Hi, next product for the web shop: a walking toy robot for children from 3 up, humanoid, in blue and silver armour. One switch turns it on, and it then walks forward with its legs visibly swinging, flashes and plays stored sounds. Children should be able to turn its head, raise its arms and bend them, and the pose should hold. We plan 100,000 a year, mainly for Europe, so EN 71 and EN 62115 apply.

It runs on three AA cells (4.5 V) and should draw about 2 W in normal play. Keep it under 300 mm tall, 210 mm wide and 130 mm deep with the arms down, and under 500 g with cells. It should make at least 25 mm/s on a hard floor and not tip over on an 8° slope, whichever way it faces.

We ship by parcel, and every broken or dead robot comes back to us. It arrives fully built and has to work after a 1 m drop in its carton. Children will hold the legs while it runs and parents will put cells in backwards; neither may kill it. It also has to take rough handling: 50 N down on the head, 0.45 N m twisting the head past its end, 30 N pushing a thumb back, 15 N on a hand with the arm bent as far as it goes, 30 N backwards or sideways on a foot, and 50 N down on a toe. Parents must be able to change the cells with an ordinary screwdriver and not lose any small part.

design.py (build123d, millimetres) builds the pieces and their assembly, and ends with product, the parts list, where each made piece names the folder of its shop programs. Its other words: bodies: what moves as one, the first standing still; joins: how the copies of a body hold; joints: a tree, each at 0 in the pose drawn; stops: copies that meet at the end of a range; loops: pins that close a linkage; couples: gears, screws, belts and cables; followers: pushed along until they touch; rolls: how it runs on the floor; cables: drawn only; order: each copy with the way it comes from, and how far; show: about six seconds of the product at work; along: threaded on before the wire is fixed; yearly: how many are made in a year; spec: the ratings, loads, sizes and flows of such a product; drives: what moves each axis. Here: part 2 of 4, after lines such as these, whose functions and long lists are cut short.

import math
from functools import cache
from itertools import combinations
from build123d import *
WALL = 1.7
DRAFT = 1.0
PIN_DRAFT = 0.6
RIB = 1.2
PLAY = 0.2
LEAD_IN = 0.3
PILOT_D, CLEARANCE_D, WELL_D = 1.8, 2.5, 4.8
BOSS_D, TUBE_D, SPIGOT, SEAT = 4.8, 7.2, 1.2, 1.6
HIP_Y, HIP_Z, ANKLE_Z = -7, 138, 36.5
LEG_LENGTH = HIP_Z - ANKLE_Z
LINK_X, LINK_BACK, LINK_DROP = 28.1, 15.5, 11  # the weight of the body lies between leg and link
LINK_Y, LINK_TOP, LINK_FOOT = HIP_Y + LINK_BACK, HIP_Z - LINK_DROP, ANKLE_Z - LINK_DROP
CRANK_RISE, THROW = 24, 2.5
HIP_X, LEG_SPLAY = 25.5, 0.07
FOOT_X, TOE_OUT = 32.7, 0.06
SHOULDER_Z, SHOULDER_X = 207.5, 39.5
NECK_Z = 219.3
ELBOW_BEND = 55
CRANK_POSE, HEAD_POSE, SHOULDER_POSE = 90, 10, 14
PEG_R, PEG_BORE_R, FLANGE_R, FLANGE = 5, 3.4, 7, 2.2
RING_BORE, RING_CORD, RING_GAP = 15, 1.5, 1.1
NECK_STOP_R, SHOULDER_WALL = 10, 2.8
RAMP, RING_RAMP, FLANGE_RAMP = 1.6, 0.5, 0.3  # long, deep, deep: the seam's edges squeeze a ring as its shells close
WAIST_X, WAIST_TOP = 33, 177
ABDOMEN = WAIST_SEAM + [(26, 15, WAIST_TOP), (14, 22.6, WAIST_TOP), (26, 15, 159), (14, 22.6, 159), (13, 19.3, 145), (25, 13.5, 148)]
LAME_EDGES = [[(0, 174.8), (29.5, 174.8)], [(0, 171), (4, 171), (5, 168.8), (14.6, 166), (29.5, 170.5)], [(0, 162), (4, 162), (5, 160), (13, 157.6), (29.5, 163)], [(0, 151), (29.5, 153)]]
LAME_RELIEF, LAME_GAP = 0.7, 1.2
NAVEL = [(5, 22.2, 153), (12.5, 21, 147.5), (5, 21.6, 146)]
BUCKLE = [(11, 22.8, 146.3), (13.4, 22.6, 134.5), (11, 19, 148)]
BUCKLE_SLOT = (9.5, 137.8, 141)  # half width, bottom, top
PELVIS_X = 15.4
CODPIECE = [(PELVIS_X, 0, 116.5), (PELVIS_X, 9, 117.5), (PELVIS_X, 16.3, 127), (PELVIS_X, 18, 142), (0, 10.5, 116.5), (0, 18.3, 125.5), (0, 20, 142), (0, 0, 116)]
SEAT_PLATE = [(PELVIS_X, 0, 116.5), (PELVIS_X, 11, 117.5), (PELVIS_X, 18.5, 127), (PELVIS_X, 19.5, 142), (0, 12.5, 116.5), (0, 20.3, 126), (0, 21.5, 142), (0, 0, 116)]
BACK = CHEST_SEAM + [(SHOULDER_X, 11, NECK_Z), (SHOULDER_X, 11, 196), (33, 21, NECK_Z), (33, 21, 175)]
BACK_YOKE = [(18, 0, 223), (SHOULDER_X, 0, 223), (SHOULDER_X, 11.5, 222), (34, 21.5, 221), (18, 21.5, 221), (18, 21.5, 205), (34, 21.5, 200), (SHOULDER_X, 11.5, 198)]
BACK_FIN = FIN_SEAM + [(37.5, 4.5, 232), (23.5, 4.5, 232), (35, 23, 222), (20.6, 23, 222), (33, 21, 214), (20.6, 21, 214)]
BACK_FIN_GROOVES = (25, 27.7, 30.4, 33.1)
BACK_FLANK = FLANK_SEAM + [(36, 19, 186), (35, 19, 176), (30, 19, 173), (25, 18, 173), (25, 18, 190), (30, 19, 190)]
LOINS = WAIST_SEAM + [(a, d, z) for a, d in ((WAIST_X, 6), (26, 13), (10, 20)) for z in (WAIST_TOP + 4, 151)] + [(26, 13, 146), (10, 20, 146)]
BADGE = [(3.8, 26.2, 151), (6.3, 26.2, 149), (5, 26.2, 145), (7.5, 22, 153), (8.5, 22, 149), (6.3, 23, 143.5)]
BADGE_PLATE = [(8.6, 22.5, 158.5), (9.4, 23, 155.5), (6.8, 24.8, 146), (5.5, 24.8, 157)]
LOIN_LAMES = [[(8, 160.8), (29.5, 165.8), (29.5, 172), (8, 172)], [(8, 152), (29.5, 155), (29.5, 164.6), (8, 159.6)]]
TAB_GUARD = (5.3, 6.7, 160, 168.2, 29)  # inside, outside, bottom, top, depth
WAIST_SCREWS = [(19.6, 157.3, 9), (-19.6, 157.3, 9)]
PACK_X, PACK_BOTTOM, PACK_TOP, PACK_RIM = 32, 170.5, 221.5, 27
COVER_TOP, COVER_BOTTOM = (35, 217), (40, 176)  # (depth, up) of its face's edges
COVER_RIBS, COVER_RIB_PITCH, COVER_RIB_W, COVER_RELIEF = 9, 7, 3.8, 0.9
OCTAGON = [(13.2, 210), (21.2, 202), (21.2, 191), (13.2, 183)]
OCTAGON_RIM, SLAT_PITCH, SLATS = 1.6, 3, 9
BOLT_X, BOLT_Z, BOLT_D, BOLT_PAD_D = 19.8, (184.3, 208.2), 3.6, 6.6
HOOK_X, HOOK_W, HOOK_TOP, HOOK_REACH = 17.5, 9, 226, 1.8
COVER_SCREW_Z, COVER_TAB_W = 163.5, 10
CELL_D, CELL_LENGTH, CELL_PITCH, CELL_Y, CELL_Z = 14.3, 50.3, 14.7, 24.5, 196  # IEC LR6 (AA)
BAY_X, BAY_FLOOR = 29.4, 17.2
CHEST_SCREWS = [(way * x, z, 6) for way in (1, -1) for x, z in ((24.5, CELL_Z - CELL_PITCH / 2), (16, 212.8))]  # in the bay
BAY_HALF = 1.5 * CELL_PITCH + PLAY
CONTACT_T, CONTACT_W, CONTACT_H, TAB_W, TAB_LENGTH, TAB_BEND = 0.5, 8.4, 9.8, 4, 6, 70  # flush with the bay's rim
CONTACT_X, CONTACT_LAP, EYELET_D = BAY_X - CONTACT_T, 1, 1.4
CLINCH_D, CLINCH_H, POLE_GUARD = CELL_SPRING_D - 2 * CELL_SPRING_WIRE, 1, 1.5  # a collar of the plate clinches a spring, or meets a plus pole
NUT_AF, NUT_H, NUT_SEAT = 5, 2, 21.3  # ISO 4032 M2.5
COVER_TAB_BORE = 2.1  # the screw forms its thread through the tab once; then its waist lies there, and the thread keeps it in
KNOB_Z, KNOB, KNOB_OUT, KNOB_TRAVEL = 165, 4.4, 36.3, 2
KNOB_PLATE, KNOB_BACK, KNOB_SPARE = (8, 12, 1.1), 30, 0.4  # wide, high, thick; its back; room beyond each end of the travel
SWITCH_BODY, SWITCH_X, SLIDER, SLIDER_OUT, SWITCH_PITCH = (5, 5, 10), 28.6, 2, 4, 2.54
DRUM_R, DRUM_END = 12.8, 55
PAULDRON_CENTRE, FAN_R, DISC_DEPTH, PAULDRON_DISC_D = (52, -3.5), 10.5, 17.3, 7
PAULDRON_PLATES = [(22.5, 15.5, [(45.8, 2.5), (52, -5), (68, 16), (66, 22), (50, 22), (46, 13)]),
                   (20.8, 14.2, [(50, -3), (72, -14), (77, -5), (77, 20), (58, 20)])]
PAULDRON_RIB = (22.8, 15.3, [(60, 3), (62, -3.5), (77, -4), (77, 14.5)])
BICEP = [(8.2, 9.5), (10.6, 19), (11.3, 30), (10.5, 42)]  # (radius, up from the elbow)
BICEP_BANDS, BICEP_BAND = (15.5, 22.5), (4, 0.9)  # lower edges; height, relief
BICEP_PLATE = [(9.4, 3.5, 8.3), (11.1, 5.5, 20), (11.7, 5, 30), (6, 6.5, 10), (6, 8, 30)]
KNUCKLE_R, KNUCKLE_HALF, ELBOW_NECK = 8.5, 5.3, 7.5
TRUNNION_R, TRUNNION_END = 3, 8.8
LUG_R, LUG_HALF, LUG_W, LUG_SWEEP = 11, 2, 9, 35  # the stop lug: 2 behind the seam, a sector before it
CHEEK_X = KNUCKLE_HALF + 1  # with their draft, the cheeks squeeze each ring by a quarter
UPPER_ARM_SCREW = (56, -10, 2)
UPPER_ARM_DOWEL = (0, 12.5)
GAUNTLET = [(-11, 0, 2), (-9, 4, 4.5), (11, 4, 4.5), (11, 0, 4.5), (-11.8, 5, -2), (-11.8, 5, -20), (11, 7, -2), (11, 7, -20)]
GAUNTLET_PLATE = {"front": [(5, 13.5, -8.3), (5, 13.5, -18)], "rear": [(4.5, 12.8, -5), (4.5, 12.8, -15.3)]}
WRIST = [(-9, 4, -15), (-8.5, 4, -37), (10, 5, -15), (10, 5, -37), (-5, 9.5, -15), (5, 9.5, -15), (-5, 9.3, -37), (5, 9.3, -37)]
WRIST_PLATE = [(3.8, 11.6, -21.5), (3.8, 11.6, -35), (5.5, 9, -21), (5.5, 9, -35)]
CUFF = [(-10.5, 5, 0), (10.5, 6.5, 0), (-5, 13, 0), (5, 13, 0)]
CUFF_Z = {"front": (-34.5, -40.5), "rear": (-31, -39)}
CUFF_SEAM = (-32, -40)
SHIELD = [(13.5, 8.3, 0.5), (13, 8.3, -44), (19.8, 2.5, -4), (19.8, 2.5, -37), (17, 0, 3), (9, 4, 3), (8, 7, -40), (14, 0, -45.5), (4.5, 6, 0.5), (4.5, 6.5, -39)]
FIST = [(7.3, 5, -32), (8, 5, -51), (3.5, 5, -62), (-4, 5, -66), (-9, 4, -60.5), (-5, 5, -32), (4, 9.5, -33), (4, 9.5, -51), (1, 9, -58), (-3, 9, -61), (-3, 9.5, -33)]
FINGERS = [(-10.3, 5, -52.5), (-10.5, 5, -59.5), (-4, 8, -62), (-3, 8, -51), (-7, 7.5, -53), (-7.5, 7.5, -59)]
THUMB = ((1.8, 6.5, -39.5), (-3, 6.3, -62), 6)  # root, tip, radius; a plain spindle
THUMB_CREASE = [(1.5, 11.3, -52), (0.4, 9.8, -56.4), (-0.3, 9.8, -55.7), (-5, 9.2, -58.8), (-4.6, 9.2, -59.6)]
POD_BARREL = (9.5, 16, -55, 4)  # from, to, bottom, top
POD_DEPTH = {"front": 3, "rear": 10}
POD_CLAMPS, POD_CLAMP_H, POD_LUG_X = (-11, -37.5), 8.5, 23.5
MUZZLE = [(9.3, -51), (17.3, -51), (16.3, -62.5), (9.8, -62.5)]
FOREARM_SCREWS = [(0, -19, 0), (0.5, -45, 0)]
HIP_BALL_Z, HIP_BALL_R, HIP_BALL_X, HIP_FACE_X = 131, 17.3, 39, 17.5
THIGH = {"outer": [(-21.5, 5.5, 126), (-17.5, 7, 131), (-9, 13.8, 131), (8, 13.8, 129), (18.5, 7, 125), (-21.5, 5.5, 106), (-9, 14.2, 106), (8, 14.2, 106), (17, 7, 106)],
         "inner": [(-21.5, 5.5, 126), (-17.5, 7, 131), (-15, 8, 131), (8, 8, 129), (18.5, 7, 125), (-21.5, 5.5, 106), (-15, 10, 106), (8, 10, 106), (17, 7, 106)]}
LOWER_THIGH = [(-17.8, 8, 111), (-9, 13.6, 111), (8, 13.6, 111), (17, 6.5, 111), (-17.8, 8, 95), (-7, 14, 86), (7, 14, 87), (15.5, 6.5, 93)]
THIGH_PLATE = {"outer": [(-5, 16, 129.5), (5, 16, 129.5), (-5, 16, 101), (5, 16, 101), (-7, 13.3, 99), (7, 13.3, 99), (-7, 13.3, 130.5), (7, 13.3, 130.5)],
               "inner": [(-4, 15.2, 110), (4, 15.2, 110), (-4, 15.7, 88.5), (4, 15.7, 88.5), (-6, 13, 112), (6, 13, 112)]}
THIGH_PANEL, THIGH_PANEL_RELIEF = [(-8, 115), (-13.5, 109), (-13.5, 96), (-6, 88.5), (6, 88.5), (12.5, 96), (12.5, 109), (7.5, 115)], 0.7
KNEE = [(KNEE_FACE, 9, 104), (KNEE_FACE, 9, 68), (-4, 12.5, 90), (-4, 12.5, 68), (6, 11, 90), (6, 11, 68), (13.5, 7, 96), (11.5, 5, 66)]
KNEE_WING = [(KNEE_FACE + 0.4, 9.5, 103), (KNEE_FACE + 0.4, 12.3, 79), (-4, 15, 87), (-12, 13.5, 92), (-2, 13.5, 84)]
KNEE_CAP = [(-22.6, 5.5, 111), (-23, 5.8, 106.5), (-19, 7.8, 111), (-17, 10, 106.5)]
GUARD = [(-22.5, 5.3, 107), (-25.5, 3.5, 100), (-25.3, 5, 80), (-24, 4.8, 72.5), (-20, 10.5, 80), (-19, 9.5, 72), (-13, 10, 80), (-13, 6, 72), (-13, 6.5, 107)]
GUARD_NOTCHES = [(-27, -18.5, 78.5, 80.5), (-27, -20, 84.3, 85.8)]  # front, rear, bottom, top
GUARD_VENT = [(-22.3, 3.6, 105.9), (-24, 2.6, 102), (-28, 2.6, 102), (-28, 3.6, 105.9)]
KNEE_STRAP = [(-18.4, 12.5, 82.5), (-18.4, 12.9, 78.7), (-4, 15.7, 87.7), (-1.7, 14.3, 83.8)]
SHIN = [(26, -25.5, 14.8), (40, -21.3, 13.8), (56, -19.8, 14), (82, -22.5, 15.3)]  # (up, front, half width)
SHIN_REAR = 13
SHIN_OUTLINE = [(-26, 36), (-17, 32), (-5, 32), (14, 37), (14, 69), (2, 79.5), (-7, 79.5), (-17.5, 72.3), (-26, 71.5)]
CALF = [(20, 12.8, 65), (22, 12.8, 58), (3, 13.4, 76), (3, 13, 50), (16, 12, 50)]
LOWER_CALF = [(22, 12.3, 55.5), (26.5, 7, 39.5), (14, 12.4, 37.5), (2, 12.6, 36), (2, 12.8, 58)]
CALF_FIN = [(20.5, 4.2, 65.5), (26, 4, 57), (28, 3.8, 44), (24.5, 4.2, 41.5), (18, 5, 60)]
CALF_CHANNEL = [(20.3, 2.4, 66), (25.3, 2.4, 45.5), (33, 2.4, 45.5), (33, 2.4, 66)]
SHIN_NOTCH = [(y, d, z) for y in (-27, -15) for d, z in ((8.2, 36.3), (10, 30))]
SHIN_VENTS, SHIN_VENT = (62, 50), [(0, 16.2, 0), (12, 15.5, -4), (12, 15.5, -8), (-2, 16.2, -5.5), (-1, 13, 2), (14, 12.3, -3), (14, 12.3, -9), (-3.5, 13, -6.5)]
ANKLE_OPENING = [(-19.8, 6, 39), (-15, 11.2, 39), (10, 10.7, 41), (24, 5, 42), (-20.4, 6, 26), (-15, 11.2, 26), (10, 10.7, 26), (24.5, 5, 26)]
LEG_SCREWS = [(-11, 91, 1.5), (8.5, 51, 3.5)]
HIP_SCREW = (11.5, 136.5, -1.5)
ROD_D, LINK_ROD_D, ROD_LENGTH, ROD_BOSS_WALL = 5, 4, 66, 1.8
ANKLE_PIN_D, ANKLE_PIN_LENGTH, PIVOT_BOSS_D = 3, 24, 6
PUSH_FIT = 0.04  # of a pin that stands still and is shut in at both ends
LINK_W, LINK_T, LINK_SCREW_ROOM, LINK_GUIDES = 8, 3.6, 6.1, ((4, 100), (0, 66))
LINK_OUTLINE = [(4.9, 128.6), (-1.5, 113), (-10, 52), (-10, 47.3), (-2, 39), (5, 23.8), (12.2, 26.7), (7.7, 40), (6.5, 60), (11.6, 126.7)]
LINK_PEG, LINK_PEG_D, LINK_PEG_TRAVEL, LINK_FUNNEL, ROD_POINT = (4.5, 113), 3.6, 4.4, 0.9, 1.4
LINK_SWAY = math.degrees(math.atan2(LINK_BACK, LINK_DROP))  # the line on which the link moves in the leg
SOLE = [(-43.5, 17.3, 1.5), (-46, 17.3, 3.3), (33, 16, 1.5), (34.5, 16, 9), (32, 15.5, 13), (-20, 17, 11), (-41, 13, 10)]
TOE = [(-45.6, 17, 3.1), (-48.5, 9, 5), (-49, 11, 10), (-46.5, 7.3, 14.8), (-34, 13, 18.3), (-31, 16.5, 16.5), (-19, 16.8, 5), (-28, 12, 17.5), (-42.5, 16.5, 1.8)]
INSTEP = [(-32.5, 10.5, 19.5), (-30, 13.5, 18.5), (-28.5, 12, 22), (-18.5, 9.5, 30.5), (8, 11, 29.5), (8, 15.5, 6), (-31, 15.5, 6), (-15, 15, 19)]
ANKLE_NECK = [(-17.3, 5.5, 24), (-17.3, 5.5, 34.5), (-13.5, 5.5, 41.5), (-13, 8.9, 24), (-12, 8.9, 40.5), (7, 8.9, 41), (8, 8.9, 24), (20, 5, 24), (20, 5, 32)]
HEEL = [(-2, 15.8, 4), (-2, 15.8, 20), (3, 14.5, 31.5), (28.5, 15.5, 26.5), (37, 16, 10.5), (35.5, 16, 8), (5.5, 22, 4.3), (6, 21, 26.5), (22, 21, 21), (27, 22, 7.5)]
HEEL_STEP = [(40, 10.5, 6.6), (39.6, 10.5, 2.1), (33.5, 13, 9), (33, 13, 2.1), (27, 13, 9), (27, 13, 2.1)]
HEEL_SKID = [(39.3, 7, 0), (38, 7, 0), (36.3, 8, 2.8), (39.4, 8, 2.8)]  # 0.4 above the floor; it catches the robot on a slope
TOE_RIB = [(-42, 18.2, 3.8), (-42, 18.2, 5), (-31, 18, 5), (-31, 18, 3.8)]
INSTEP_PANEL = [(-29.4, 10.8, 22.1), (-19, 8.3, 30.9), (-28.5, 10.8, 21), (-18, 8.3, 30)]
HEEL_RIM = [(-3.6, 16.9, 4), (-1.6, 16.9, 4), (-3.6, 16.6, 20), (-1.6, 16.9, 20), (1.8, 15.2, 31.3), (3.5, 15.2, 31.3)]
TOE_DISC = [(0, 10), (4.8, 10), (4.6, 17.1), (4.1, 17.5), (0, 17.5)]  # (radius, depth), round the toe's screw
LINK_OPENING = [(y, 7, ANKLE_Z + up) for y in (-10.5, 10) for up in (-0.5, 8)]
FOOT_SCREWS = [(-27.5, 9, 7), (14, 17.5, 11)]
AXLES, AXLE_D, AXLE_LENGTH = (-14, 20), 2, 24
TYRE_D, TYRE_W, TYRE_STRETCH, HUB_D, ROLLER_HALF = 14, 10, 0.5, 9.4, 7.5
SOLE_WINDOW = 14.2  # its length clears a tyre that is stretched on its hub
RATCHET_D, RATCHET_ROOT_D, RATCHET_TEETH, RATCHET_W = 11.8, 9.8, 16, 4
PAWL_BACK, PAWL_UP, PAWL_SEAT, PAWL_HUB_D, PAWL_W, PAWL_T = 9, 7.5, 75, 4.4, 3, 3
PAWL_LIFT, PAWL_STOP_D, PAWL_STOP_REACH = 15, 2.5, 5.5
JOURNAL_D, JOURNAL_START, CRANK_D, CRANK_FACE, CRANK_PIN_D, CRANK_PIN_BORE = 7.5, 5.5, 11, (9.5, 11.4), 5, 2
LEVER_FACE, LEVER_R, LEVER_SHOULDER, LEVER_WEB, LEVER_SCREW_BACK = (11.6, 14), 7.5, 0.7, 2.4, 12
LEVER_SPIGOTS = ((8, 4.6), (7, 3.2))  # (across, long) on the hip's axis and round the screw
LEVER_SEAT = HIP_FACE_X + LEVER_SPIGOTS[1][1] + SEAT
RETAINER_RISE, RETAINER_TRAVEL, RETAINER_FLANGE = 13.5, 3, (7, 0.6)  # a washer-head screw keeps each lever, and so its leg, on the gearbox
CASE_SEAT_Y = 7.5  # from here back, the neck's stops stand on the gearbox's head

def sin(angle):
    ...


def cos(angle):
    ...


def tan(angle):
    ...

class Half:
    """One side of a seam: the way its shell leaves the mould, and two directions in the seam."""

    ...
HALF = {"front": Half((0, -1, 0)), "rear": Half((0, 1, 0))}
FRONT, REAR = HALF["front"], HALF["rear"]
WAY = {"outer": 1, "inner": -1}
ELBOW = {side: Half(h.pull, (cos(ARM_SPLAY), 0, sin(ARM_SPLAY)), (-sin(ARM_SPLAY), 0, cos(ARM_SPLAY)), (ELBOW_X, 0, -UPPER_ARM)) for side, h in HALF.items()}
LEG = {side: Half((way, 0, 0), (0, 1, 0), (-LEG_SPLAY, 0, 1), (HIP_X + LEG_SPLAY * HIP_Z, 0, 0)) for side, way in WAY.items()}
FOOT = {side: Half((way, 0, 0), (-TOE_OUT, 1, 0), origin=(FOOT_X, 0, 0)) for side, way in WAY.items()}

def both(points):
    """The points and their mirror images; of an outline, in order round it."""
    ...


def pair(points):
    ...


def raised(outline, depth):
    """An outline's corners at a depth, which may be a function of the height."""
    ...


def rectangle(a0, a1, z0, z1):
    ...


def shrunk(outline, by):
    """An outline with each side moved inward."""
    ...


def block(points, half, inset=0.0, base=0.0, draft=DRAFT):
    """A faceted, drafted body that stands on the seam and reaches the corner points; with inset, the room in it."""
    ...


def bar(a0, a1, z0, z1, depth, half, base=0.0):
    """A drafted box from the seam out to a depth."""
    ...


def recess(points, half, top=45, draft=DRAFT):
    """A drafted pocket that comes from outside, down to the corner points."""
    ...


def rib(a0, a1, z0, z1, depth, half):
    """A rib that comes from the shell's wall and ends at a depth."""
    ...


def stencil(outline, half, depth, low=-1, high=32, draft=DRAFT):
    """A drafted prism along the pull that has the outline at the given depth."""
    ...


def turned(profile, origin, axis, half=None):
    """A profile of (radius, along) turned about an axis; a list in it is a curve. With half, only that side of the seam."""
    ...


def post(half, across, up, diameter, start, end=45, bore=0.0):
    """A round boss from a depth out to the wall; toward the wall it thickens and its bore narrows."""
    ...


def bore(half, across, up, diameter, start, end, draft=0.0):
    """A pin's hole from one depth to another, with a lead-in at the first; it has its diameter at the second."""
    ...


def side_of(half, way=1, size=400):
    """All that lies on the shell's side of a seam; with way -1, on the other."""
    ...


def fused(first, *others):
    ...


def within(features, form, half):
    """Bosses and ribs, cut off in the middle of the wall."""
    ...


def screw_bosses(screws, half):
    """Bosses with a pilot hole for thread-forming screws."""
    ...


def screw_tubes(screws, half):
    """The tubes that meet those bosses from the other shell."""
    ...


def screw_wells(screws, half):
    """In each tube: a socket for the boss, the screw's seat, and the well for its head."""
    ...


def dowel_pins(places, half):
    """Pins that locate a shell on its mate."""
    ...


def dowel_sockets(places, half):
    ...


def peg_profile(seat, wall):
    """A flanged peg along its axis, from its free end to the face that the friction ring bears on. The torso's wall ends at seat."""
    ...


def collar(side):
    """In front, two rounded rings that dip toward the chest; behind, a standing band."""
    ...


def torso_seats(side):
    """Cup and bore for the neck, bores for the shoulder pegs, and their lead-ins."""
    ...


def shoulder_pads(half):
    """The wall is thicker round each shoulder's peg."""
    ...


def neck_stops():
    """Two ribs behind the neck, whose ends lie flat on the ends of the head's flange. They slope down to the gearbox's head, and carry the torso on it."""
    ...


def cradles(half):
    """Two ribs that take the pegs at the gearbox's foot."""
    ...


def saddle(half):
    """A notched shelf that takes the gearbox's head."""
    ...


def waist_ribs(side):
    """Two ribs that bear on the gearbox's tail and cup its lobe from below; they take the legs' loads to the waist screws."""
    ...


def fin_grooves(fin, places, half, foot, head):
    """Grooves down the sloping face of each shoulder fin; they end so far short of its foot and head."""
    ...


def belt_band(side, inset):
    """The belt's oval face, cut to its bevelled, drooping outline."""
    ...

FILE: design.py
def hip_ball(inset=0.0, start=HIP_FACE_X):
    """The round top of the left leg."""
    r, end = HIP_BALL_R - inset, HIP_BALL_X - inset
    return [(0, start + inset), (r - 0.8, start + inset), [(r, HIP_X), (r - 3.3, end - 4.2), (r - 8, end)], (0, end + 0.3)]


def hip_hollows(side):
    """Room under the belt for the top of each leg, and the way for its lever's hub and the rear rod."""
    half, hollows = HALF[side], []
    for way in (1, -1):
        hollows.append(turned(hip_ball(-1.4), (0, 0, HIP_BALL_Z), (way, 0, 0), half))
        reach = LEVER_SPIGOTS[0][0] / 2 + LEVER_SHOULDER + 1.3
        bottom, depth = (HIP_Z - reach, reach - HIP_Y) if side == "front" else (LINK_TOP - LINK_ROD_D / 2 - 0.5, LINK_Y + LINK_ROD_D / 2 + 0.5)
        hollows.append(bar(way * (PELVIS_X - 2.5), way * (PELVIS_X + 3), bottom, HIP_Z + reach + 1, depth, half))
    return hollows


def knob_slot(side):
    return bar(-WAIST_X - 1, -WAIST_X + WALL + 1, KNOB_Z - KNOB / 2 - KNOB_SPARE, KNOB_Z + KNOB / 2 + KNOB_TRAVEL + KNOB_SPARE, KNOB / 2 + PLAY, HALF[side])


def switch_pocket(half):
    """Two channels from the wall, which shut in the ends of the switch."""
    thick, wide, long = SWITCH_BODY
    x0, x1, z, play = -SWITCH_X - PLAY / 2, -SWITCH_X + thick + PLAY / 2, KNOB_Z + KNOB_TRAVEL / 2, PLAY / 2
    corner = [(x1 + 1.2, 0.1), (x1 - 0.2, 1.5)] if half is FRONT else [(x1 + 1.4, 1.5)]  # it clears the waist screw's tube, or joins it
    section = [(x0 - 1.1, -1.2), (corner[0][0], -1.2), *corner, (x0 - 1.1, 1.5)]
    ribs = [recess([(x, 0, z + up * (long / 2 + out)) for x, out in section], half, draft=PIN_DRAFT) for up in (1, -1)]
    return [r - bar(x0, x1, z - long / 2 - play, z + long / 2 + play, wide / 2 + play, half, -1) for r in ribs]


@cache
def torso_front_form(inset=0.0):
    return fused(block(both(ABDOMEN), FRONT, inset), belt_band("front", inset), block(both(CODPIECE), FRONT, inset))


def torso_front_notches():
    top = [(a, d, z) for a, d, up in both(ABDOMEN) if up == WAIST_TOP for z in (WAIST_TOP - 5, WAIST_TOP + 5)]
    return [*hip_hollows("front"), knob_slot("front"), block(top, FRONT, WALL + 0.1)]


def make_torso_front():
    half_width, bottom, top = BUCKLE_SLOT
    with BuildPart() as torso:
        add(torso_front_form())
        for upper, lower in zip(LAME_EDGES, LAME_EDGES[1:]):
            add(block(both(ABDOMEN), FRONT, -LAME_RELIEF) & stencil(shrunk(both(lower + upper[::-1]), LAME_GAP / 2), FRONT, 20))
        add([block(both(BUCKLE), FRONT), block(both(NAVEL), FRONT)])
        add(recess(raised(rectangle(-half_width, half_width, bottom, top), BUCKLE[0][1] - 0.8), FRONT), mode=Mode.SUBTRACT)
        add(torso_front_form(WALL), mode=Mode.SUBTRACT)
        add(torso_front_notches(), mode=Mode.SUBTRACT)
        # bosses, cradles, waist ribs and switch pocket
        inside = screw_bosses(WAIST_SCREWS, FRONT) + cradles(FRONT) + waist_ribs("front") + switch_pocket(FRONT)
        add(within(inside, torso_front_form(WALL / 2), FRONT))
    return torso.part


@cache
def torso_rear_form(inset=0.0):
    pack = raised(rectangle(-PACK_X, PACK_X, PACK_BOTTOM, PACK_TOP), PACK_RIM - 0.05)
    tab_seat = raised(rectangle(-COVER_TAB_W / 2 - 1, COVER_TAB_W / 2 + 1, COVER_SCREW_Z - 5.5, PACK_BOTTOM + 1), PACK_RIM)
    sides = [block(p, REAR, inset) for part in (BACK_YOKE, BACK_FIN, BACK_FLANK) for p in pair(part)]
    body = fused(block(both(BACK), REAR, inset), *sides, block(both(LOINS), REAR, inset), belt_band("rear", inset), block(both(SEAT_PLATE), REAR, inset), block(both(BADGE_PLATE), REAR, inset), block(tab_seat, REAR, inset))
    if not inset:
        return body.fuse(block(pack, REAR, base=2))
    under_bay = block(raised(rectangle(-PACK_X, PACK_X, PACK_BOTTOM, CELL_Z), PACK_RIM), REAR, inset)
    return body.fuse(under_bay) - recess(raised(rectangle(-BAY_X - inset, BAY_X + inset, PACK_BOTTOM + WALL - inset, CELL_Z + BAY_HALF + inset), BAY_FLOOR - inset), REAR, draft=PIN_DRAFT)


def torso_rear_notches():
    return [*torso_seats("rear"), *hip_hollows("rear"), knob_slot("rear")]


def cell_z(row):
    return CELL_Z + (row - 1) * CELL_PITCH


# each contact: the end of the bay, and the cell rows that it spans
CONTACTS = {"plus": (-1, (0,)), "lower bridge": (1, (0, 1)), "upper bridge": (-1, (1, 2)), "minus": (1, (2,))}


def contact_z(rows):
    return sum(map(cell_z, rows)) / len(rows)


def contact_width(rows):
    return CONTACT_W + CELL_PITCH * (len(rows) - 1)


def contact_grooves():
    """A lipped rib holds each edge of each contact; a cell's plus pip reaches past the lips, its flat end does not."""
    grooves = []
    for way, rows in CONTACTS.values():
        z, edge = contact_z(rows), contact_width(rows) / 2
        slot = rib(way * (CONTACT_X - PLAY / 2), way * (BAY_X + 1), z - edge - PLAY / 2, z + edge + PLAY / 2, BAY_FLOOR - 1, REAR)
        for up in (1, -1):
            grooves.append(bar(way * (CONTACT_X - POLE_GUARD), way * (BAY_X + 0.8), z + up * (edge - CONTACT_LAP), z + up * (edge + RIB), PACK_RIM - 0.3, REAR, BAY_FLOOR - 0.5) - slot)
    return grooves


def hook_windows():
    """The pocket under each lug for a tongue of the cover; it is open toward the seam, above the bay, for the mould's core."""
    w = HOOK_W / 2 - RIB - 0.2
    return [bar(x - w, x + w, PACK_TOP - 1.5, PACK_TOP + HOOK_REACH + 0.5, PACK_RIM + WALL + 0.1, REAR) for x in (HOOK_X, -HOOK_X)]


def make_torso_rear():
    with BuildPart() as torso:
        add(torso_rear_form())
        add([collar("rear"), block(both(BADGE), REAR)])
        add([block(both(LOINS), REAR, -LAME_RELIEF) & stencil(outline, REAR, 16) for lame in LOIN_LAMES for outline in pair(lame)])
        add([bar(way * TAB_GUARD[0], way * TAB_GUARD[1], *TAB_GUARD[2:], REAR) for way in (1, -1)])
        for x in (HOOK_X, -HOOK_X):
            lug = bar(x - HOOK_W / 2, x + HOOK_W / 2, PACK_TOP - 2, HOOK_TOP, PACK_RIM + 2 * WALL, REAR)
            add(lug - recess(raised(rectangle(-PACK_X, PACK_X, CELL_Z, PACK_TOP + PLAY), PACK_RIM - 0.05), REAR))
        add(fin_grooves(BACK_FIN, BACK_FIN_GROOVES, REAR, 0.6, 0.3), mode=Mode.SUBTRACT)
        add(torso_rear_form(WALL), mode=Mode.SUBTRACT)
        add(torso_rear_notches() + hook_windows(), mode=Mode.SUBTRACT)
        # tubes, cradles, waist ribs, saddle, switch pocket, pads, stops, nut seat and battery bay
        inside = screw_tubes(WAIST_SCREWS + CHEST_SCREWS, REAR) + cradles(REAR) + waist_ribs("rear") + [saddle(REAR)] + switch_pocket(REAR)
        inside += [rib(x - 2.6, x + 2.6, z + BOSS_D / 2, NECK_Z, 0, REAR) for x, z, _ in CHEST_SCREWS if z > SHOULDER_Z]
        inside += shoulder_pads(REAR) + neck_stops() + [rib(-NUT_AF + 0.5, NUT_AF - 0.5, COVER_SCREW_Z - NUT_AF - 0.5, COVER_SCREW_Z + NUT_AF - 1.2, NUT_SEAT - NUT_H - PLAY, REAR)]
        add(within(inside, torso_rear_form(WALL / 2), REAR))
        add(rib(-BAY_X, BAY_X, CELL_Z - BAY_HALF, CELL_Z + BAY_HALF, BAY_FLOOR, REAR), mode=Mode.SUBTRACT)
        add([bar(-18, 18, z - RIB / 2, z + RIB / 2, BAY_FLOOR + 4.5, REAR, BAY_FLOOR - 0.5) for z in (CELL_Z - CELL_PITCH / 2, CELL_Z + CELL_PITCH / 2)])
        add(contact_grooves())
        add(screw_wells(WAIST_SCREWS + CHEST_SCREWS, REAR), mode=Mode.SUBTRACT)
        with BuildSketch(Plane((0, NUT_SEAT, COVER_SCREW_Z), (1, 0, 0), (0, -1, 0))):
            RegularPolygon((NUT_AF + PLAY) / 2, 6, major_radius=False)
        extrude(amount=NUT_H + 0.6, mode=Mode.SUBTRACT)
        for floor, width in ((NUT_SEAT, CLEARANCE_D + 0.3), (NUT_SEAT + WALL, WELL_D)):
            with BuildSketch(Plane((0, floor, COVER_SCREW_Z - HOOK_REACH / 2), (0, 0, 1), REAR.pull)):
                SlotCenterToCenter(HOOK_REACH + PLAY, width)  # the undone screw slides down in it with the cover
            extrude(amount=PACK_RIM - NUT_SEAT, taper=-DRAFT, mode=Mode.SUBTRACT)
        with Locations(*[(way * (BAY_X - (CONTACT_T + PLAY / 2) / 2), BAY_FLOOR - WALL / 2, contact_z(rows)) for way, rows in CONTACTS.values()]):
            Box(CONTACT_T + PLAY / 2, WALL + 0.4, TAB_W + PLAY / 2, mode=Mode.SUBTRACT)
        # the stops' roots on the bay's floor and, away from the flange, under the collar
        stops = torso.edges().filter_by_position(Axis.X, -NECK_STOP_R, NECK_STOP_R).filter_by_position(Axis.Z, CASE_TOP - PLAY, NECK_Z - WALL)
        stops = stops.filter_by_position(Axis.Y, CASE_SEAT_Y + PLAY, BAY_FLOOR)
        floor = stops.group_by(Axis.Y, tol_digits=2)[-1]
        fillet(floor + [e for e in stops if abs(e.center().X) > FLANGE_R and e.center().Z > NECK_Z - WALL - FLANGE], WALL / 2)
    return torso.part


COVER = Half((0, 1, 0), origin=(0, PACK_RIM, 0))


def cover_depth(height=0.0):
    (d0, z0), (d1, z1) = COVER_TOP, COVER_BOTTOM
    return lambda z: d0 + (d1 - d0) * (z - z0) / (z1 - z0) - PACK_RIM + height


def cover_section(x0, x1, height=0.0):
    face = [(COVER_TOP[0] - PACK_RIM + height, COVER_TOP[1] + height / 2), (COVER_BOTTOM[0] - PACK_RIM + height, COVER_BOTTOM[1] - height / 2)]
    return [(x, d, z) for x in (x0, x1) for d, z in [(WALL, PACK_TOP), (0, PACK_TOP), *face, (8, PACK_BOTTOM), (0, PACK_BOTTOM)]]


@cache
def cover_form(inset=0.0):
    return block(cover_section(-PACK_X, PACK_X), COVER, inset)


def make_backpack_cover():
    octagon, tongue = both(OCTAGON), HOOK_W / 2 - RIB - 0.5
    with BuildPart() as cover:
        add(cover_form())
        for x in ((k - COVER_RIBS // 2) * COVER_RIB_PITCH for k in range(COVER_RIBS)):
            add(block([p for p in cover_section(x - COVER_RIB_W / 2, x + COVER_RIB_W / 2, COVER_RELIEF) if p[1] > WALL] + [(x, WALL, PACK_TOP - 0.6)], COVER, base=0.5) & bar(-40, 40, PACK_BOTTOM + 0.4, PACK_TOP - 0.4, 20, COVER))
        add(block(raised(shrunk(octagon, 0.4), cover_depth(2)) + raised(octagon, cover_depth(1.4)), COVER))
        add(recess(raised(shrunk(octagon, OCTAGON_RIM), cover_depth(0.3)), COVER), mode=Mode.SUBTRACT)
        middle = (OCTAGON[0][1] + OCTAGON[-1][1]) / 2
        for z in (middle + (k - SLATS // 2) * SLAT_PITCH for k in range(0, SLATS, 2)):
            slat = block(raised(rectangle(-30, 30, z - SLAT_PITCH / 2, z + SLAT_PITCH / 2), cover_depth(1.3)), COVER)
            add(slat & stencil(shrunk(octagon, OCTAGON_RIM / 2), COVER, 10, 0))
        for x, z in ((x, z) for x in (BOLT_X, -BOLT_X) for z in BOLT_Z):
            top, r = cover_depth(1.6)(z), BOLT_D / 2
            add(turned([(0, top - 2), (BOLT_PAD_D / 2 + 0.1, top - 2), (BOLT_PAD_D / 2, top), [(r, top), (r * 0.7, top + 0.75), (r * 0.2, top + 1.15)], (0, top + 1.15)], COVER.at(x, 0, z), COVER.pull))
            inward = Vector(-math.copysign(1, x), math.copysign(1, middle - z)).normalized()
            neck = [(x + u * inward.X - v * inward.Y, z + u * inward.Y + v * inward.X) for u, v in rectangle(0, 4, 0.3 - BOLT_PAD_D / 2, BOLT_PAD_D / 2 - 0.3)]
            add(block(raised(neck, cover_depth(1.15)), COVER))
        add(cover_form(WALL), mode=Mode.SUBTRACT)
        add(within([rib(x - RIB / 2, x + RIB / 2, CELL_Z - BAY_HALF + 2, CELL_Z + BAY_HALF - 5, CELL_Y + CELL_D / 2 + 0.3 - PACK_RIM, COVER) for x in (14, -14)], cover_form(WALL / 2), COVER))
        with BuildSketch(Plane(COVER.origin, (-1, 0, 0), COVER.pull)):
            with Locations((HOOK_X, PACK_TOP), (-HOOK_X, PACK_TOP)):
                Rectangle(2 * tongue, 2)
                Rectangle(2 * tongue, HOOK_REACH, align=(Align.CENTER, Align.MIN))
            with Locations((0, COVER_SCREW_Z)):
                Circle(COVER_TAB_W / 2)
                Rectangle(COVER_TAB_W, PACK_BOTTOM + 1 - COVER_SCREW_Z, align=(Align.CENTER, Align.MIN))
                Circle(COVER_TAB_BORE / 2, mode=Mode.SUBTRACT)
        extrude(amount=WALL - 0.05)
    return cover.part


def make_switch_knob():
    """Along z from the back of its plate; y is the way it slides."""
    wide, high, thick = KNOB_PLATE
    with BuildPart() as knob:
        with BuildSketch():
            RectangleRounded(wide, high, 1)
        extrude(amount=thick)
        with BuildSketch():
            Rectangle(KNOB, KNOB)
        extrude(amount=KNOB_OUT - KNOB_BACK, taper=DRAFT)
        with BuildSketch():
            Rectangle(SLIDER + PLAY, SLIDER + PLAY)
        extrude(amount=SWITCH_X + SLIDER_OUT + 2 * PLAY - KNOB_BACK, mode=Mode.SUBTRACT)
    return knob.part


# ---------------------------------------------------------------- arms
def pauldron(half, radius, depth, outline, inset=0.0):
    """One plate of the shoulder armour: a sector of a dome with a flat fan in its middle."""
    r, d, fan = radius - inset, depth - inset, FAN_R - inset / 3
    dome = turned([(0, 0), [(r, 0), (0.6 * r + 0.4 * fan + 0.5, 0.62 * d), (fan, d - 1)], (0, d)], half.at(PAULDRON_CENTRE[0], 0, PAULDRON_CENTRE[1]), half.pull)
    return dome & block(raised(outline, 18) + raised(outline, 0), half, inset)


def bicep(side, inset=0.0):
    half = ELBOW[side]
    curve = [(r - inset, z) for r, z in BICEP]
    curve[0] = (curve[0][0] + inset / 5, curve[0][1] + inset)
    return turned([(0, curve[0][1] - 0.3), curve, (0, curve[-1][1] + 0.5)], half.origin, half.up, half)


@cache
def upper_arm_form(side, inset=0.0):
    half, elbow = HALF[side], ELBOW[side]
    start, r = SHOULDER_X + RING_GAP + inset, DRUM_R - inset
    drum = turned([(0, start - 0.2), (r - 0.8, start + 0.15), [(r, start + 1), (r + 0.5, start + 7), (r - 1, DRUM_END)], (0, DRUM_END + 2)], (0, 0, 0), (1, 0, 0), half)
    w, k = KNUCKLE_HALF - inset, KNUCKLE_R - inset
    knuckle = turned([(0, -w - 0.1), [(k - 0.7, -w + 0.12), (k, 0), (k - 0.7, w - 0.12)], (0, w + 0.1)], elbow.origin, elbow.across, elbow)
    neck = block(both([(KNUCKLE_HALF - 0.4, ELBOW_NECK - 1.5, 2), (2.5, ELBOW_NECK, 2), (KNUCKLE_HALF - 0.4, ELBOW_NECK - 1.5, 16), (2.5, ELBOW_NECK, 16)]), elbow, inset)
    return fused(drum, *(pauldron(half, *plate, inset) for plate in PAULDRON_PLATES), bicep(side, inset), neck, knuckle)


def shoulder_bore(side):
    return turned([(0, SHOULDER_X - 7), (PEG_BORE_R, SHOULDER_X - 6.8), (PEG_BORE_R, SHOULDER_X + 4), (0, SHOULDER_X + 4.2)], (0, 0, 0), (1, 0, 0), HALF[side])


@cache
def upper_arm(side):
    """A half of the left upper arm; the origin is on the shoulder's axis, in the middle of the torso."""
    half, elbow = HALF[side], ELBOW[side]
    with BuildPart() as arm:
        add(upper_arm_form(side))
        add(pauldron(half, *PAULDRON_RIB))
        centre, r = half.at(PAULDRON_CENTRE[0], 0, PAULDRON_CENTRE[1]), PAULDRON_DISC_D / 2
        for _, depth, outline in PAULDRON_PLATES:
            fan = turned([(0, 10), (FAN_R + 0.5, 10), (FAN_R + 0.2, depth - 0.2), (0, depth + 0.6)], centre, half.pull)
            add(fan & stencil(shrunk(outline, 0.3), half, 18, 9))
        add(turned([(0, 10), (r + 0.15, 10), (r, DISC_DEPTH - 0.6), (r - 0.6, DISC_DEPTH - 0.2), (0.9, DISC_DEPTH), (0, DISC_DEPTH - 0.6)], centre, half.pull))
        add([block(plate, elbow) for plate in pair(BICEP_PLATE)])
        height, relief = BICEP_BAND
        for low in BICEP_BANDS if side == "front" else BICEP_BANDS[1:]:
            add(bicep(side, -relief) & bar(-9.8, 9.8, low, low + height if side == "front" else BICEP[2][1] + 2, 15, elbow))
        # flanged peg, trunnions and stop lug
        add(turned([*peg_profile(SHOULDER_X, SHOULDER_WALL), (RING_BORE / 2 - 0.05, SHOULDER_X + 2), (0, SHOULDER_X + 2)], (0, 0, 0), (1, 0, 0), half))
        end = TRUNNION_END
        add(turned([(0, -end - 0.1), (TRUNNION_R, -end), (TRUNNION_R, end), (0, end + 0.1)], elbow.origin, elbow.across, elbow))
        sector = [(r * sin(angle), -r * cos(angle)) for r, angle in [*((LUG_R, k * LUG_SWEEP / 3) for k in range(4)), (5, LUG_SWEEP)]]
        add(block(both([(LUG_W / 2, *corner) for corner in (sector if side == "front" else [(LUG_HALF, -LUG_R), (LUG_HALF, -5)])]), elbow))
        add(upper_arm_form(side, WALL), mode=Mode.SUBTRACT)
        add(shoulder_bore(side), mode=Mode.SUBTRACT)
        if side == "front":
            add(within(screw_bosses([UPPER_ARM_SCREW], half) + dowel_sockets([UPPER_ARM_DOWEL], elbow), upper_arm_form(side, WALL / 2), half))
        else:
            add(within(screw_tubes([UPPER_ARM_SCREW], half) + dowel_pins([UPPER_ARM_DOWEL], elbow), upper_arm_form(side, WALL / 2), half))
            add(screw_wells([UPPER_ARM_SCREW], half), mode=Mode.SUBTRACT)
    return arm.part

@cache
def forearm_form(side, inset=0.0):
    half = HALF[side]
    cuff = [(a, d, z) for a, d, _ in CUFF for z in (CUFF_SEAM if d < 10 else CUFF_Z[side])]
    x0, x1, bottom, top = POD_BARREL
    barrel = raised(rectangle(x0, x1, bottom, top), POD_DEPTH[side])
    bodies = [GAUNTLET + both(GAUNTLET_PLATE[side]), WRIST, cuff, SHIELD, FIST, barrel, raised(MUZZLE, POD_DEPTH[side] + 0.8)]
    return fused(*(block(points, half, inset) for points in bodies))


def thumb():
    """A rounded thumb that lies on the front of the fist."""
    (root, tip, r), half = THUMB, FRONT
    a, b = half.at(*root), half.at(*tip)
    length = (b - a).length
    return turned([[(0, 0), (0.75 * r, 0.12 * length), (r, 0.4 * length), (0.72 * r, 0.82 * length), (0, length)], (0, length / 2)], a, b - a)


def elbow_socket(side):
    half, r = HALF[side], TRUNNION_R + PLAY / 2
    opening = bar(-CHEEK_X, CHEEK_X, -KNUCKLE_R, 8, KNUCKLE_R + 0.9, half)
    lead_in = block(both([(x, d, z) for x, d in ((CHEEK_X + 0.1 + RING_RAMP, 0), (CHEEK_X + 0.1, RAMP)) for z in (-TRUNNION_R - 2, 7)]), half)
    return [opening, lead_in, turned([(0, -TRUNNION_END - 0.6), (r, -TRUNNION_END - 0.5), (r, TRUNNION_END + 0.5), (0, TRUNNION_END + 0.6)], (0, 0, 0), (1, 0, 0), half)]


@cache
def forearm(side):
    """A half of the left forearm with its fist and pod; the origin is the middle of the elbow."""
    half, depth = HALF[side], POD_DEPTH[side]
    with BuildPart() as arm:
        add(forearm_form(side))
        add(block(FINGERS, half))
        if side == "front":
            add([block(both(WRIST_PLATE), half), thumb() - recess(THUMB_CREASE, half, 14, 20)])
        for z in POD_CLAMPS:
            add(bar(POD_BARREL[1] - 1, POD_LUG_X, z + 0.5, z + POD_CLAMP_H - 0.3, 1.6 if side == "front" else 4.3, half))
            if side == "rear":
                add(bar(POD_BARREL[0] - 1.5, POD_BARREL[1] + 1, z, z + POD_CLAMP_H, depth + 1.3, half))
        add(forearm_form(side, WALL), mode=Mode.SUBTRACT)
        # cheeks for the trunnions, and the elbow's stops
        inside = [rib(way * (CHEEK_X - 0.3), way * (CHEEK_X + thick), -TRUNNION_R - 3, 8, 0, half) for way, thick in ((1, 4.4), (-1, 5))]
        inside += screw_bosses(FOREARM_SCREWS, half) if side == "front" else screw_tubes(FOREARM_SCREWS, half)
        add(within(inside, forearm_form(side, WALL / 2), half))
        add(elbow_socket(side), mode=Mode.SUBTRACT)
        if side == "front":
            face = [(r * sin(LUG_SWEEP), -r * cos(LUG_SWEEP)) for r in (KNUCKLE_R + 0.3, LUG_R + 1)]
            brace = [face[0], (face[0][0] + 6 * cos(LUG_SWEEP), face[0][1] + 6 * sin(LUG_SWEEP)), (face[0][0] + 1, face[0][1] - 1)]
            stops = [recess([(a, d, z) for a in (-12, 12) for d, z in face], half, draft=PIN_DRAFT)]
            stops += [recess([(a + t, d, z) for t in (RIB / 2, -RIB / 2) for d, z in brace], half, draft=PIN_DRAFT) for a in (-LUG_W / 3, 0, LUG_W / 3)]
        else:
            face = [(LUG_HALF * cos(ELBOW_BEND) + r * sin(ELBOW_BEND), LUG_HALF * sin(ELBOW_BEND) - r * cos(ELBOW_BEND)) for r in (KNUCKLE_R + PLAY, LUG_R + 1.5)]
            stops = [recess([(a, d, z) for a in (-CHEEK_X - 0.5, CHEEK_X + 0.5) for d, z in [*face, (KNUCKLE_R + 0.5, -1.5)]], half, draft=PIN_DRAFT)]
            add(screw_wells(FOREARM_SCREWS, half), mode=Mode.SUBTRACT)
        add(within(stops, forearm_form(side, WALL / 2 if side == "front" else 0), half))
    return arm.part


# ---------------------------------------------------------------- legs
def shin(side, inset):
    """The shin guard: a crowned front that hollows and flares out over the foot."""
    half, sections = LEG[side], []
    for z, front, width in SHIN:
        outline = [(0, front), (6.5, front + 0.7), (width - 0.9, front + 5.3), (width, -4), (width - 1.2, SHIN_REAR - 1), (0, SHIN_REAR)]
        corners = shrunk(both(outline), inset)[: len(outline)]
        sections.append(Wire.make_polygon([half.at(y, d if k % 5 else -0.05, z) for k, (d, y) in enumerate(corners)]))
    return Solid.make_loft(sections) & stencil(shrunk(SHIN_OUTLINE, inset), half, 0, 0, 20)


@cache
def leg_form(side, inset=0.0):
    half = LEG[side]
    ball = turned(hip_ball(inset), (0, 0, HIP_BALL_Z), (1, 0, 0)) & side_of(half)
    return fused(ball, *(block(points, half, inset) for points in (THIGH[side], LOWER_THIGH, KNEE, GUARD, CALF, LOWER_CALF)), shin(side, inset))


def leg_notches(side):
    return [block(points, LEG[side]) for points in (ANKLE_OPENING, SHIN_NOTCH, CALF_CHANNEL, GUARD_VENT)]


def across_leg(x, z, side):
    """The depth in a leg's half at which x lies."""
    return (x - LEG[side].at(0, 0, z).X) * WAY[side]


@cache
def leg(side):
    """A half of the left leg, where it stands at mid stride."""
    half, outer = LEG[side], side == "outer"
    pin_end = ANKLE_PIN_LENGTH / 2 + PLAY
    with BuildPart() as shell:
        add(leg_form(side))
        add([block(points, half) for points in (THIGH_PLATE[side], KNEE_WING, KNEE_STRAP, KNEE_CAP, CALF_FIN)])
        if outer:
            add([block([(y, d, z + top) for y, d, z in SHIN_VENT], half) for top in SHIN_VENTS])
            add(block(THIGH[side] + LOWER_THIGH, half, -THIGH_PANEL_RELIEF) & stencil(THIGH_PANEL, half, 12, 0))
        add([stencil(rectangle(*notch), half, 8, 5.3, draft=-DRAFT) - block(GUARD, half, 0.6) for notch in GUARD_NOTCHES], mode=Mode.SUBTRACT)
        add(leg_form(side, WALL), mode=Mode.SUBTRACT)
        add(leg_notches(side), mode=Mode.SUBTRACT)
        # bosses for screws, hip rods and ankle pin, guides and a peg for the link, and the lever's seat
        neck, rod_end = ANKLE_NECK[3][1] + 0.9, ROD_LENGTH / 2 + PLAY
        inside = [post(half, HIP_Y, ANKLE_Z, PIVOT_BOSS_D, neck)]
        inside += [rib(y - LINK_W / 2, y + LINK_W / 2, z - RIB / 2, z + RIB / 2, across_leg(LINK_X + WAY[side] * (LINK_T / 2 + 0.3), z, side), half) for y, z in LINK_GUIDES]
        if outer:
            inside += screw_bosses(LEG_SCREWS, half) + screw_tubes([HIP_SCREW], half)
            inside += [post(half, HIP_Y, HIP_Z, ROD_D + 2 * ROD_BOSS_WALL, 1), post(half, LINK_Y, LINK_TOP, LINK_ROD_D, across_leg(rod_end, LINK_TOP, side))]
        else:
            inside += screw_tubes(LEG_SCREWS, half) + screw_bosses([HIP_SCREW], half)
            inside += [post(half, *LINK_PEG, LINK_PEG_D, across_leg(LINK_X + LINK_T / 2 + 1, LINK_PEG[1], side))]
            inside += [post(half, HIP_Y + back, HIP_Z, d + 2 * SEAT, across_leg(LEVER_SEAT, HIP_Z, side)) for back, (d, _) in zip((0, LEVER_SCREW_BACK), LEVER_SPIGOTS)]
        add(within(inside, leg_form(side, WALL / 2), half))
        add(bore(half, HIP_Y, ANKLE_Z, ANKLE_PIN_D + PUSH_FIT, neck, pin_end), mode=Mode.SUBTRACT)
        add(screw_wells([HIP_SCREW] if outer else LEG_SCREWS, half), mode=Mode.SUBTRACT)
        if outer:
            add([bore(half, HIP_Y, HIP_Z, d, 1 + start, rod_end - HIP_X + deeper, PIN_DRAFT) for d, start, deeper in ((ROD_D + 0.15, 0, 0), (ROD_D / 2, 2, 2.5))], mode=Mode.SUBTRACT)
        else:
            (pivot_d, _), (spigot_d, spigot) = LEVER_SPIGOTS
            face = across_leg(HIP_FACE_X, HIP_Z, side)
            with BuildSketch(Plane.YZ.offset(HIP_FACE_X - 1)):
                with Locations((HIP_Y + LEVER_SCREW_BACK, HIP_Z)):
                    Circle(CLEARANCE_D / 2)
                with Locations((LINK_Y, LINK_TOP)):
                    SlotCenterToCenter(LINK_PEG_TRAVEL + 0.4, LINK_ROD_D + 4 * PLAY, rotation=LINK_SWAY)
            extrude(amount=LEVER_SEAT + 2 - HIP_FACE_X, mode=Mode.SUBTRACT)
            add(bore(half, HIP_Y, HIP_Z, pivot_d + PLAY, face, across_leg(LEVER_SEAT + 0.5, HIP_Z, side), PIN_DRAFT), mode=Mode.SUBTRACT)
            add(bore(half, HIP_Y + LEVER_SCREW_BACK, HIP_Z, spigot_d + PLAY, face, face - spigot, PIN_DRAFT), mode=Mode.SUBTRACT)
    return shell.part


# ---------------------------------------------------------------- feet
def hip_angle(way, crank=CRANK_POSE):
    """The turn about +x of the left (1) or right (-1) leg at an angle of the crankshaft."""
    return -math.degrees(math.atan2(way * THROW * sin(crank), CRANK_RISE + way * THROW * cos(crank)))


AXLE_Z = TYRE_D / 2 - LEG_LENGTH * (1 - cos(hip_angle(1)))
FOOT_PINS = [(y + dy, AXLE_Z + dz) for y in AXLES for dy, dz in ((0, 0), (PAWL_BACK, PAWL_UP))]
PAWL_GAP = (PAWL_T + PAWL_STOP_D) / 2 + 0.04
PAWL_STOPS = [(y - PAWL_STOP_REACH * cos(PAWL_LIFT) + PAWL_GAP * sin(PAWL_LIFT), z + PAWL_STOP_REACH * sin(PAWL_LIFT) + PAWL_GAP * cos(PAWL_LIFT)) for y, z in FOOT_PINS[1::2]]


@cache
def foot_form(side, inset=0.0):
    return fused(*(block(points, FOOT[side], inset) for points in (SOLE, TOE, INSTEP, ANKLE_NECK, HEEL, HEEL_STEP)))


def foot_notches(side):
    """The way for the link, and a window in the sole for each roller."""
    half, wide = FOOT[side], SOLE_WINDOW / 2
    windows = [bar(y - wide, y + wide, 0, 5, (FOOT_X - half.at(y, 0, 0).X) * WAY[side] + ROLLER_HALF + 0.4, half) for y in AXLES]
    return windows + [block(LINK_OPENING, half)] * (side == "inner")


@cache
def foot(side):
    """A half of the left foot, where it stands at mid stride."""
    half, way = FOOT[side], WAY[side]
    square = Half(half.pull, (0, 1, 0), origin=(FOOT_X, 0, 0))
    r, eye = ANKLE_PIN_D / 2 + RIB, (LINK_X - FOOT_X) * way + LINK_T / 2 + PLAY
    with BuildPart() as shell:
        add(foot_form(side))
        add([block(points, half) for points in (HEEL_SKID, HEEL_RIM, TOE_RIB, INSTEP_PANEL)])
        add(turned(TOE_DISC, half.at(FOOT_SCREWS[0][0], 0, FOOT_SCREWS[0][1]), half.pull))
        add(foot_form(side, WALL), mode=Mode.SUBTRACT)
        add(foot_notches(side), mode=Mode.SUBTRACT)
        # bosses for screws, axles, pawls and ankle pins, and stops that keep the pawls from falling over
        inside = screw_bosses(FOOT_SCREWS, half) if way > 0 else screw_tubes(FOOT_SCREWS, half)
        inside += [post(square, y, z, AXLE_D + 2.5, ROLLER_HALF + PLAY) for y, z in FOOT_PINS]
        inside += [post(square, y, z, PAWL_STOP_D, ROLLER_HALF - PAWL_W) for y, z in PAWL_STOPS]
        inside += [post(square, HIP_Y, ANKLE_Z, 2 * r + PLAY, r), post(square, LINK_Y, LINK_FOOT, 2 * r, eye)]
        inside += [rib(LINK_Y - r + 0.7, LINK_Y + r - 0.7, LINK_FOOT, LINK_FOOT + 2 * r, max(eye, 6) + PLAY, square)]
        inside += [rib(HIP_Y - r + PLAY, HIP_Y + r - PLAY, ANKLE_Z, ANKLE_Z + 2 * r, r + PLAY, square)] * (way > 0)
        add(within(inside, foot_form(side, WALL / 2), half))
        if way < 0:
            add(screw_wells(FOOT_SCREWS, half), mode=Mode.SUBTRACT)
        add([bore(square, y, z, AXLE_D + PUSH_FIT, ROLLER_HALF + PLAY, AXLE_LENGTH / 2 + PLAY, PIN_DRAFT) for y, z in FOOT_PINS], mode=Mode.SUBTRACT)
        add(bore(square, HIP_Y, ANKLE_Z, ANKLE_PIN_D + PLAY, r, ANKLE_PIN_LENGTH / 2, PIN_DRAFT), mode=Mode.SUBTRACT)
        add(bore(square, LINK_Y, LINK_FOOT, ANKLE_PIN_D + PUSH_FIT, eye, ANKLE_PIN_LENGTH / 2 + PLAY, PIN_DRAFT), mode=Mode.SUBTRACT)
    return shell.part


def mirrored(shape):
    with BuildPart() as other:
        add(mirror(shape, about=Plane.YZ, mode=Mode.PRIVATE))
    return other.part


def make_left_upper_arm_front():
    return upper_arm("front")


def make_left_upper_arm_rear():
    return upper_arm("rear")


def make_right_upper_arm_front():
    return mirrored(upper_arm("front"))


def make_right_upper_arm_rear():
    return mirrored(upper_arm("rear"))


def make_left_forearm_front():
    return forearm("front")


def make_left_forearm_rear():
    return forearm("rear")


def make_right_forearm_front():
    return mirrored(forearm("front"))


def make_right_forearm_rear():
    return mirrored(forearm("rear"))


def make_left_leg_outer():
    return leg("outer")


def make_left_leg_inner():
    return leg("inner")


def make_right_leg_outer():
    return mirrored(leg("outer"))


def make_right_leg_inner():
    return mirrored(leg("inner"))


def make_left_foot_outer():
    return foot("outer")


def make_left_foot_inner():
    return foot("inner")


def make_right_foot_outer():
    return mirrored(foot("outer"))


def make_right_foot_inner():
    return mirrored(foot("inner"))


# ---------------------------------------------------------------- pieces in legs and feet
def polar(radius, angle):
    return (radius * cos(angle), radius * sin(angle))


Z_HALF = Half((0, 0, 1), (1, 0, 0), (0, 1, 0))


def hub(diameter, root, end):
    """A drafted hub along z that has its diameter at the root."""
    r = diameter / 2
    return turned([(0, root), (r, root), (r - abs(end - root) * tan(PIN_DRAFT), end), (0, end)], (0, 0, 0), (0, 0, 1))


def running_bore(diameter, ends):
    """The bore of a wheel on its pin, along z; narrowest at z = 0, where the mould's two pins meet."""
    return [bore(Z_HALF, 0, 0, diameter, end, 0, PIN_DRAFT) for end in ends]


def make_levelling_link():
    """Its eyes lie along z; the upper one is at the origin."""
    on_link = lambda y, z: (y - LINK_Y, z - LINK_TOP)
    with BuildPart() as link:
        with BuildSketch() as plate:
            Polygon(*[on_link(*corner) for corner in LINK_OUTLINE], align=None)
            with Locations(on_link(*LEG_SCREWS[1][:2])):
                Circle(LINK_SCREW_ROOM, mode=Mode.SUBTRACT)
            fillet(plate.vertices().filter_by_position(Axis.Y, LINK_W - LEG_LENGTH, -LINK_W), 2)
            with Locations((0, 0), (0, -LEG_LENGTH)):
                Circle(LINK_W / 2)
            with Locations(on_link(*LINK_PEG)):
                SlotCenterToCenter(LINK_PEG_TRAVEL, LINK_PEG_D + 3 * PLAY, rotation=LINK_SWAY, mode=Mode.SUBTRACT)
        extrude(amount=LINK_T / 2, both=True)
        for y, pin, funnel in ((0, LINK_ROD_D, LINK_FUNNEL), (-LEG_LENGTH, ANKLE_PIN_D, LEAD_IN)):
            r, face = (pin + PLAY) / 2, LINK_T / 2
            add(turned([(0, -face), (r + funnel, -face), (r, funnel - face), (r, face - funnel), (r + funnel, face), (0, face)], (0, y, 0), (0, 0, 1)), mode=Mode.SUBTRACT)
    return link.part


def make_left_hip_lever():
    """Turns the leg by two spigots; the crank's pin runs in its slot. z is the hip's axis, from the robot's middle; x points back."""
    (back, front), places = LEVER_FACE, ((0, 0), (LEVER_SCREW_BACK, 0))
    hubs = [diameter / 2 + LEVER_SHOULDER for diameter, _ in LEVER_SPIGOTS]
    discs = [((0, CRANK_RISE + THROW - 1), LEVER_R), *((place, r + 0.3) for place, r in zip(places, hubs))]
    with BuildPart() as lever:
        with BuildSketch(Plane.XY.offset(back)):
            for (p, r), (q, s) in combinations(discs, 2):
                heading, flare = math.degrees(math.atan2(q[1] - p[1], q[0] - p[0])), math.degrees(math.acos((r - s) / math.dist(p, q)))
                corners = ((p, r, -flare), (q, s, -flare), (q, s, flare), (p, r, flare))
                Polygon(*[Vector(centre) + Vector(polar(radius, heading + turn)) for centre, radius, turn in corners], align=None)
            for centre, radius in discs:
                with Locations(centre):
                    Circle(radius)
            for rise, travel, diameter, turn in ((CRANK_RISE, 2 * THROW + 0.8, CRANK_PIN_D + PLAY, 90), (RETAINER_RISE, RETAINER_TRAVEL, BOSS_D + 4 * PLAY, 0)):
                with Locations((0, rise)):
                    SlotCenterToCenter(travel, diameter, rotation=turn, mode=Mode.SUBTRACT)
        extrude(amount=front - back)
        chamfer([edge for slot in lever.faces().sort_by(Axis.Z)[0].inner_wires() for edge in slot.edges()], LEAD_IN)
        for place, r, (diameter, length) in zip(places, hubs, LEVER_SPIGOTS):
            with Locations(place):
                add(hub(2 * r, front, HIP_FACE_X))
            add(turned([(0, front), (diameter / 2, front), (diameter / 2, HIP_FACE_X + length - LEAD_IN), (diameter / 2 - LEAD_IN, HIP_FACE_X + length), (0, HIP_FACE_X + length)], place, (0, 0, 1)))
        add(bar(0, LEVER_SCREW_BACK, -LEVER_WEB / 2, LEVER_WEB / 2, HIP_FACE_X - PLAY, Z_HALF, front))
        add(bore(Z_HALF, 0, 0, ROD_D + 0.15, back, HIP_X), mode=Mode.SUBTRACT)
        add(bore(Z_HALF, LEVER_SCREW_BACK, 0, PILOT_D, HIP_FACE_X + LEVER_SPIGOTS[1][1], back - 1), mode=Mode.SUBTRACT)
    return lever.part


def make_right_hip_lever():
    return mirrored(make_left_hip_lever())


def pointed_rod(diameter, point):
    with BuildPart() as rod:
        Cylinder(diameter / 2, ROD_LENGTH)
        chamfer(rod.edges().filter_by(GeomType.CIRCLE), point)
    return rod.part


def make_rod():
    return pointed_rod(ROD_D, 2 * LEAD_IN)


def make_link_rod():
    return pointed_rod(LINK_ROD_D, ROD_POINT)


def roller_pockets():
    """The rings cored out on each side of the roller's web."""
    inner, outer = AXLE_D / 2 + 1.1, HUB_D / 2 - 1.1
    return [turned([(inner + 0.08, way * RIB / 2), (outer - 0.08, way * RIB / 2), (outer, way * ROLLER_HALF), (inner, way * ROLLER_HALF)], (0, 0, 0), (0, 0, 1)) for way in (-1, 1)]


def make_roller():
    step = 360 / RATCHET_TEETH
    with BuildPart() as roller:
        add(hub(HUB_D + PLAY, ROLLER_HALF - RATCHET_W, -ROLLER_HALF))
        chamfer(roller.edges().sort_by(Axis.Z)[0], LEAD_IN)
        with PolarLocations(HUB_D / 2 - 0.25, 8):
            add(hub(1.3, ROLLER_HALF - RATCHET_W, 1.5 - ROLLER_HALF))  # ribs that bite into the tyre
        with BuildSketch(Plane.XY.offset(ROLLER_HALF - RATCHET_W)):
            tooth = ((RATCHET_ROOT_D / 2, 0), (RATCHET_D / 2, 0), (RATCHET_D / 2, 3))
            Polygon(*[polar(r, PAWL_SEAT + k * step + a) for k in range(RATCHET_TEETH) for r, a in tooth], align=None)
        extrude(amount=RATCHET_W)
        add(roller_pockets(), mode=Mode.SUBTRACT)
        add(running_bore(AXLE_D + PLAY, (ROLLER_HALF, -ROLLER_HALF)), mode=Mode.SUBTRACT)
    return roller.part


def make_tyre():
    with BuildPart() as tyre:
        Cylinder(TYRE_D / 2, TYRE_W)
        fillet(tyre.edges().filter_by(GeomType.CIRCLE), 1)
        Cylinder((HUB_D - TYRE_STRETCH) / 2, TYRE_W, mode=Mode.SUBTRACT)
    return tyre.part


def make_pawl():
    """A sleeve on its pin, and a finger that lies on the ratchet by its own weight."""
    tip = [polar(RATCHET_ROOT_D / 2 + lift, PAWL_SEAT - 1.5) for lift in (0.05, 1.05)]
    with BuildPart() as pawl:
        add([hub(PAWL_HUB_D, ROLLER_HALF - PAWL_W, end) for end in (ROLLER_HALF, -ROLLER_HALF)])
        with BuildSketch(Plane.XY.offset(ROLLER_HALF - PAWL_W)):
            Polygon((0, -PAWL_T / 2), (0, PAWL_T / 2), (2 - PAWL_BACK, PAWL_T / 2), *[(x - PAWL_BACK, y - PAWL_UP) for x, y in tip[::-1]], align=None)
        extrude(amount=PAWL_W)
        add(running_bore(AXLE_D + PLAY, (ROLLER_HALF, -ROLLER_HALF)), mode=Mode.SUBTRACT)
    return pawl.part
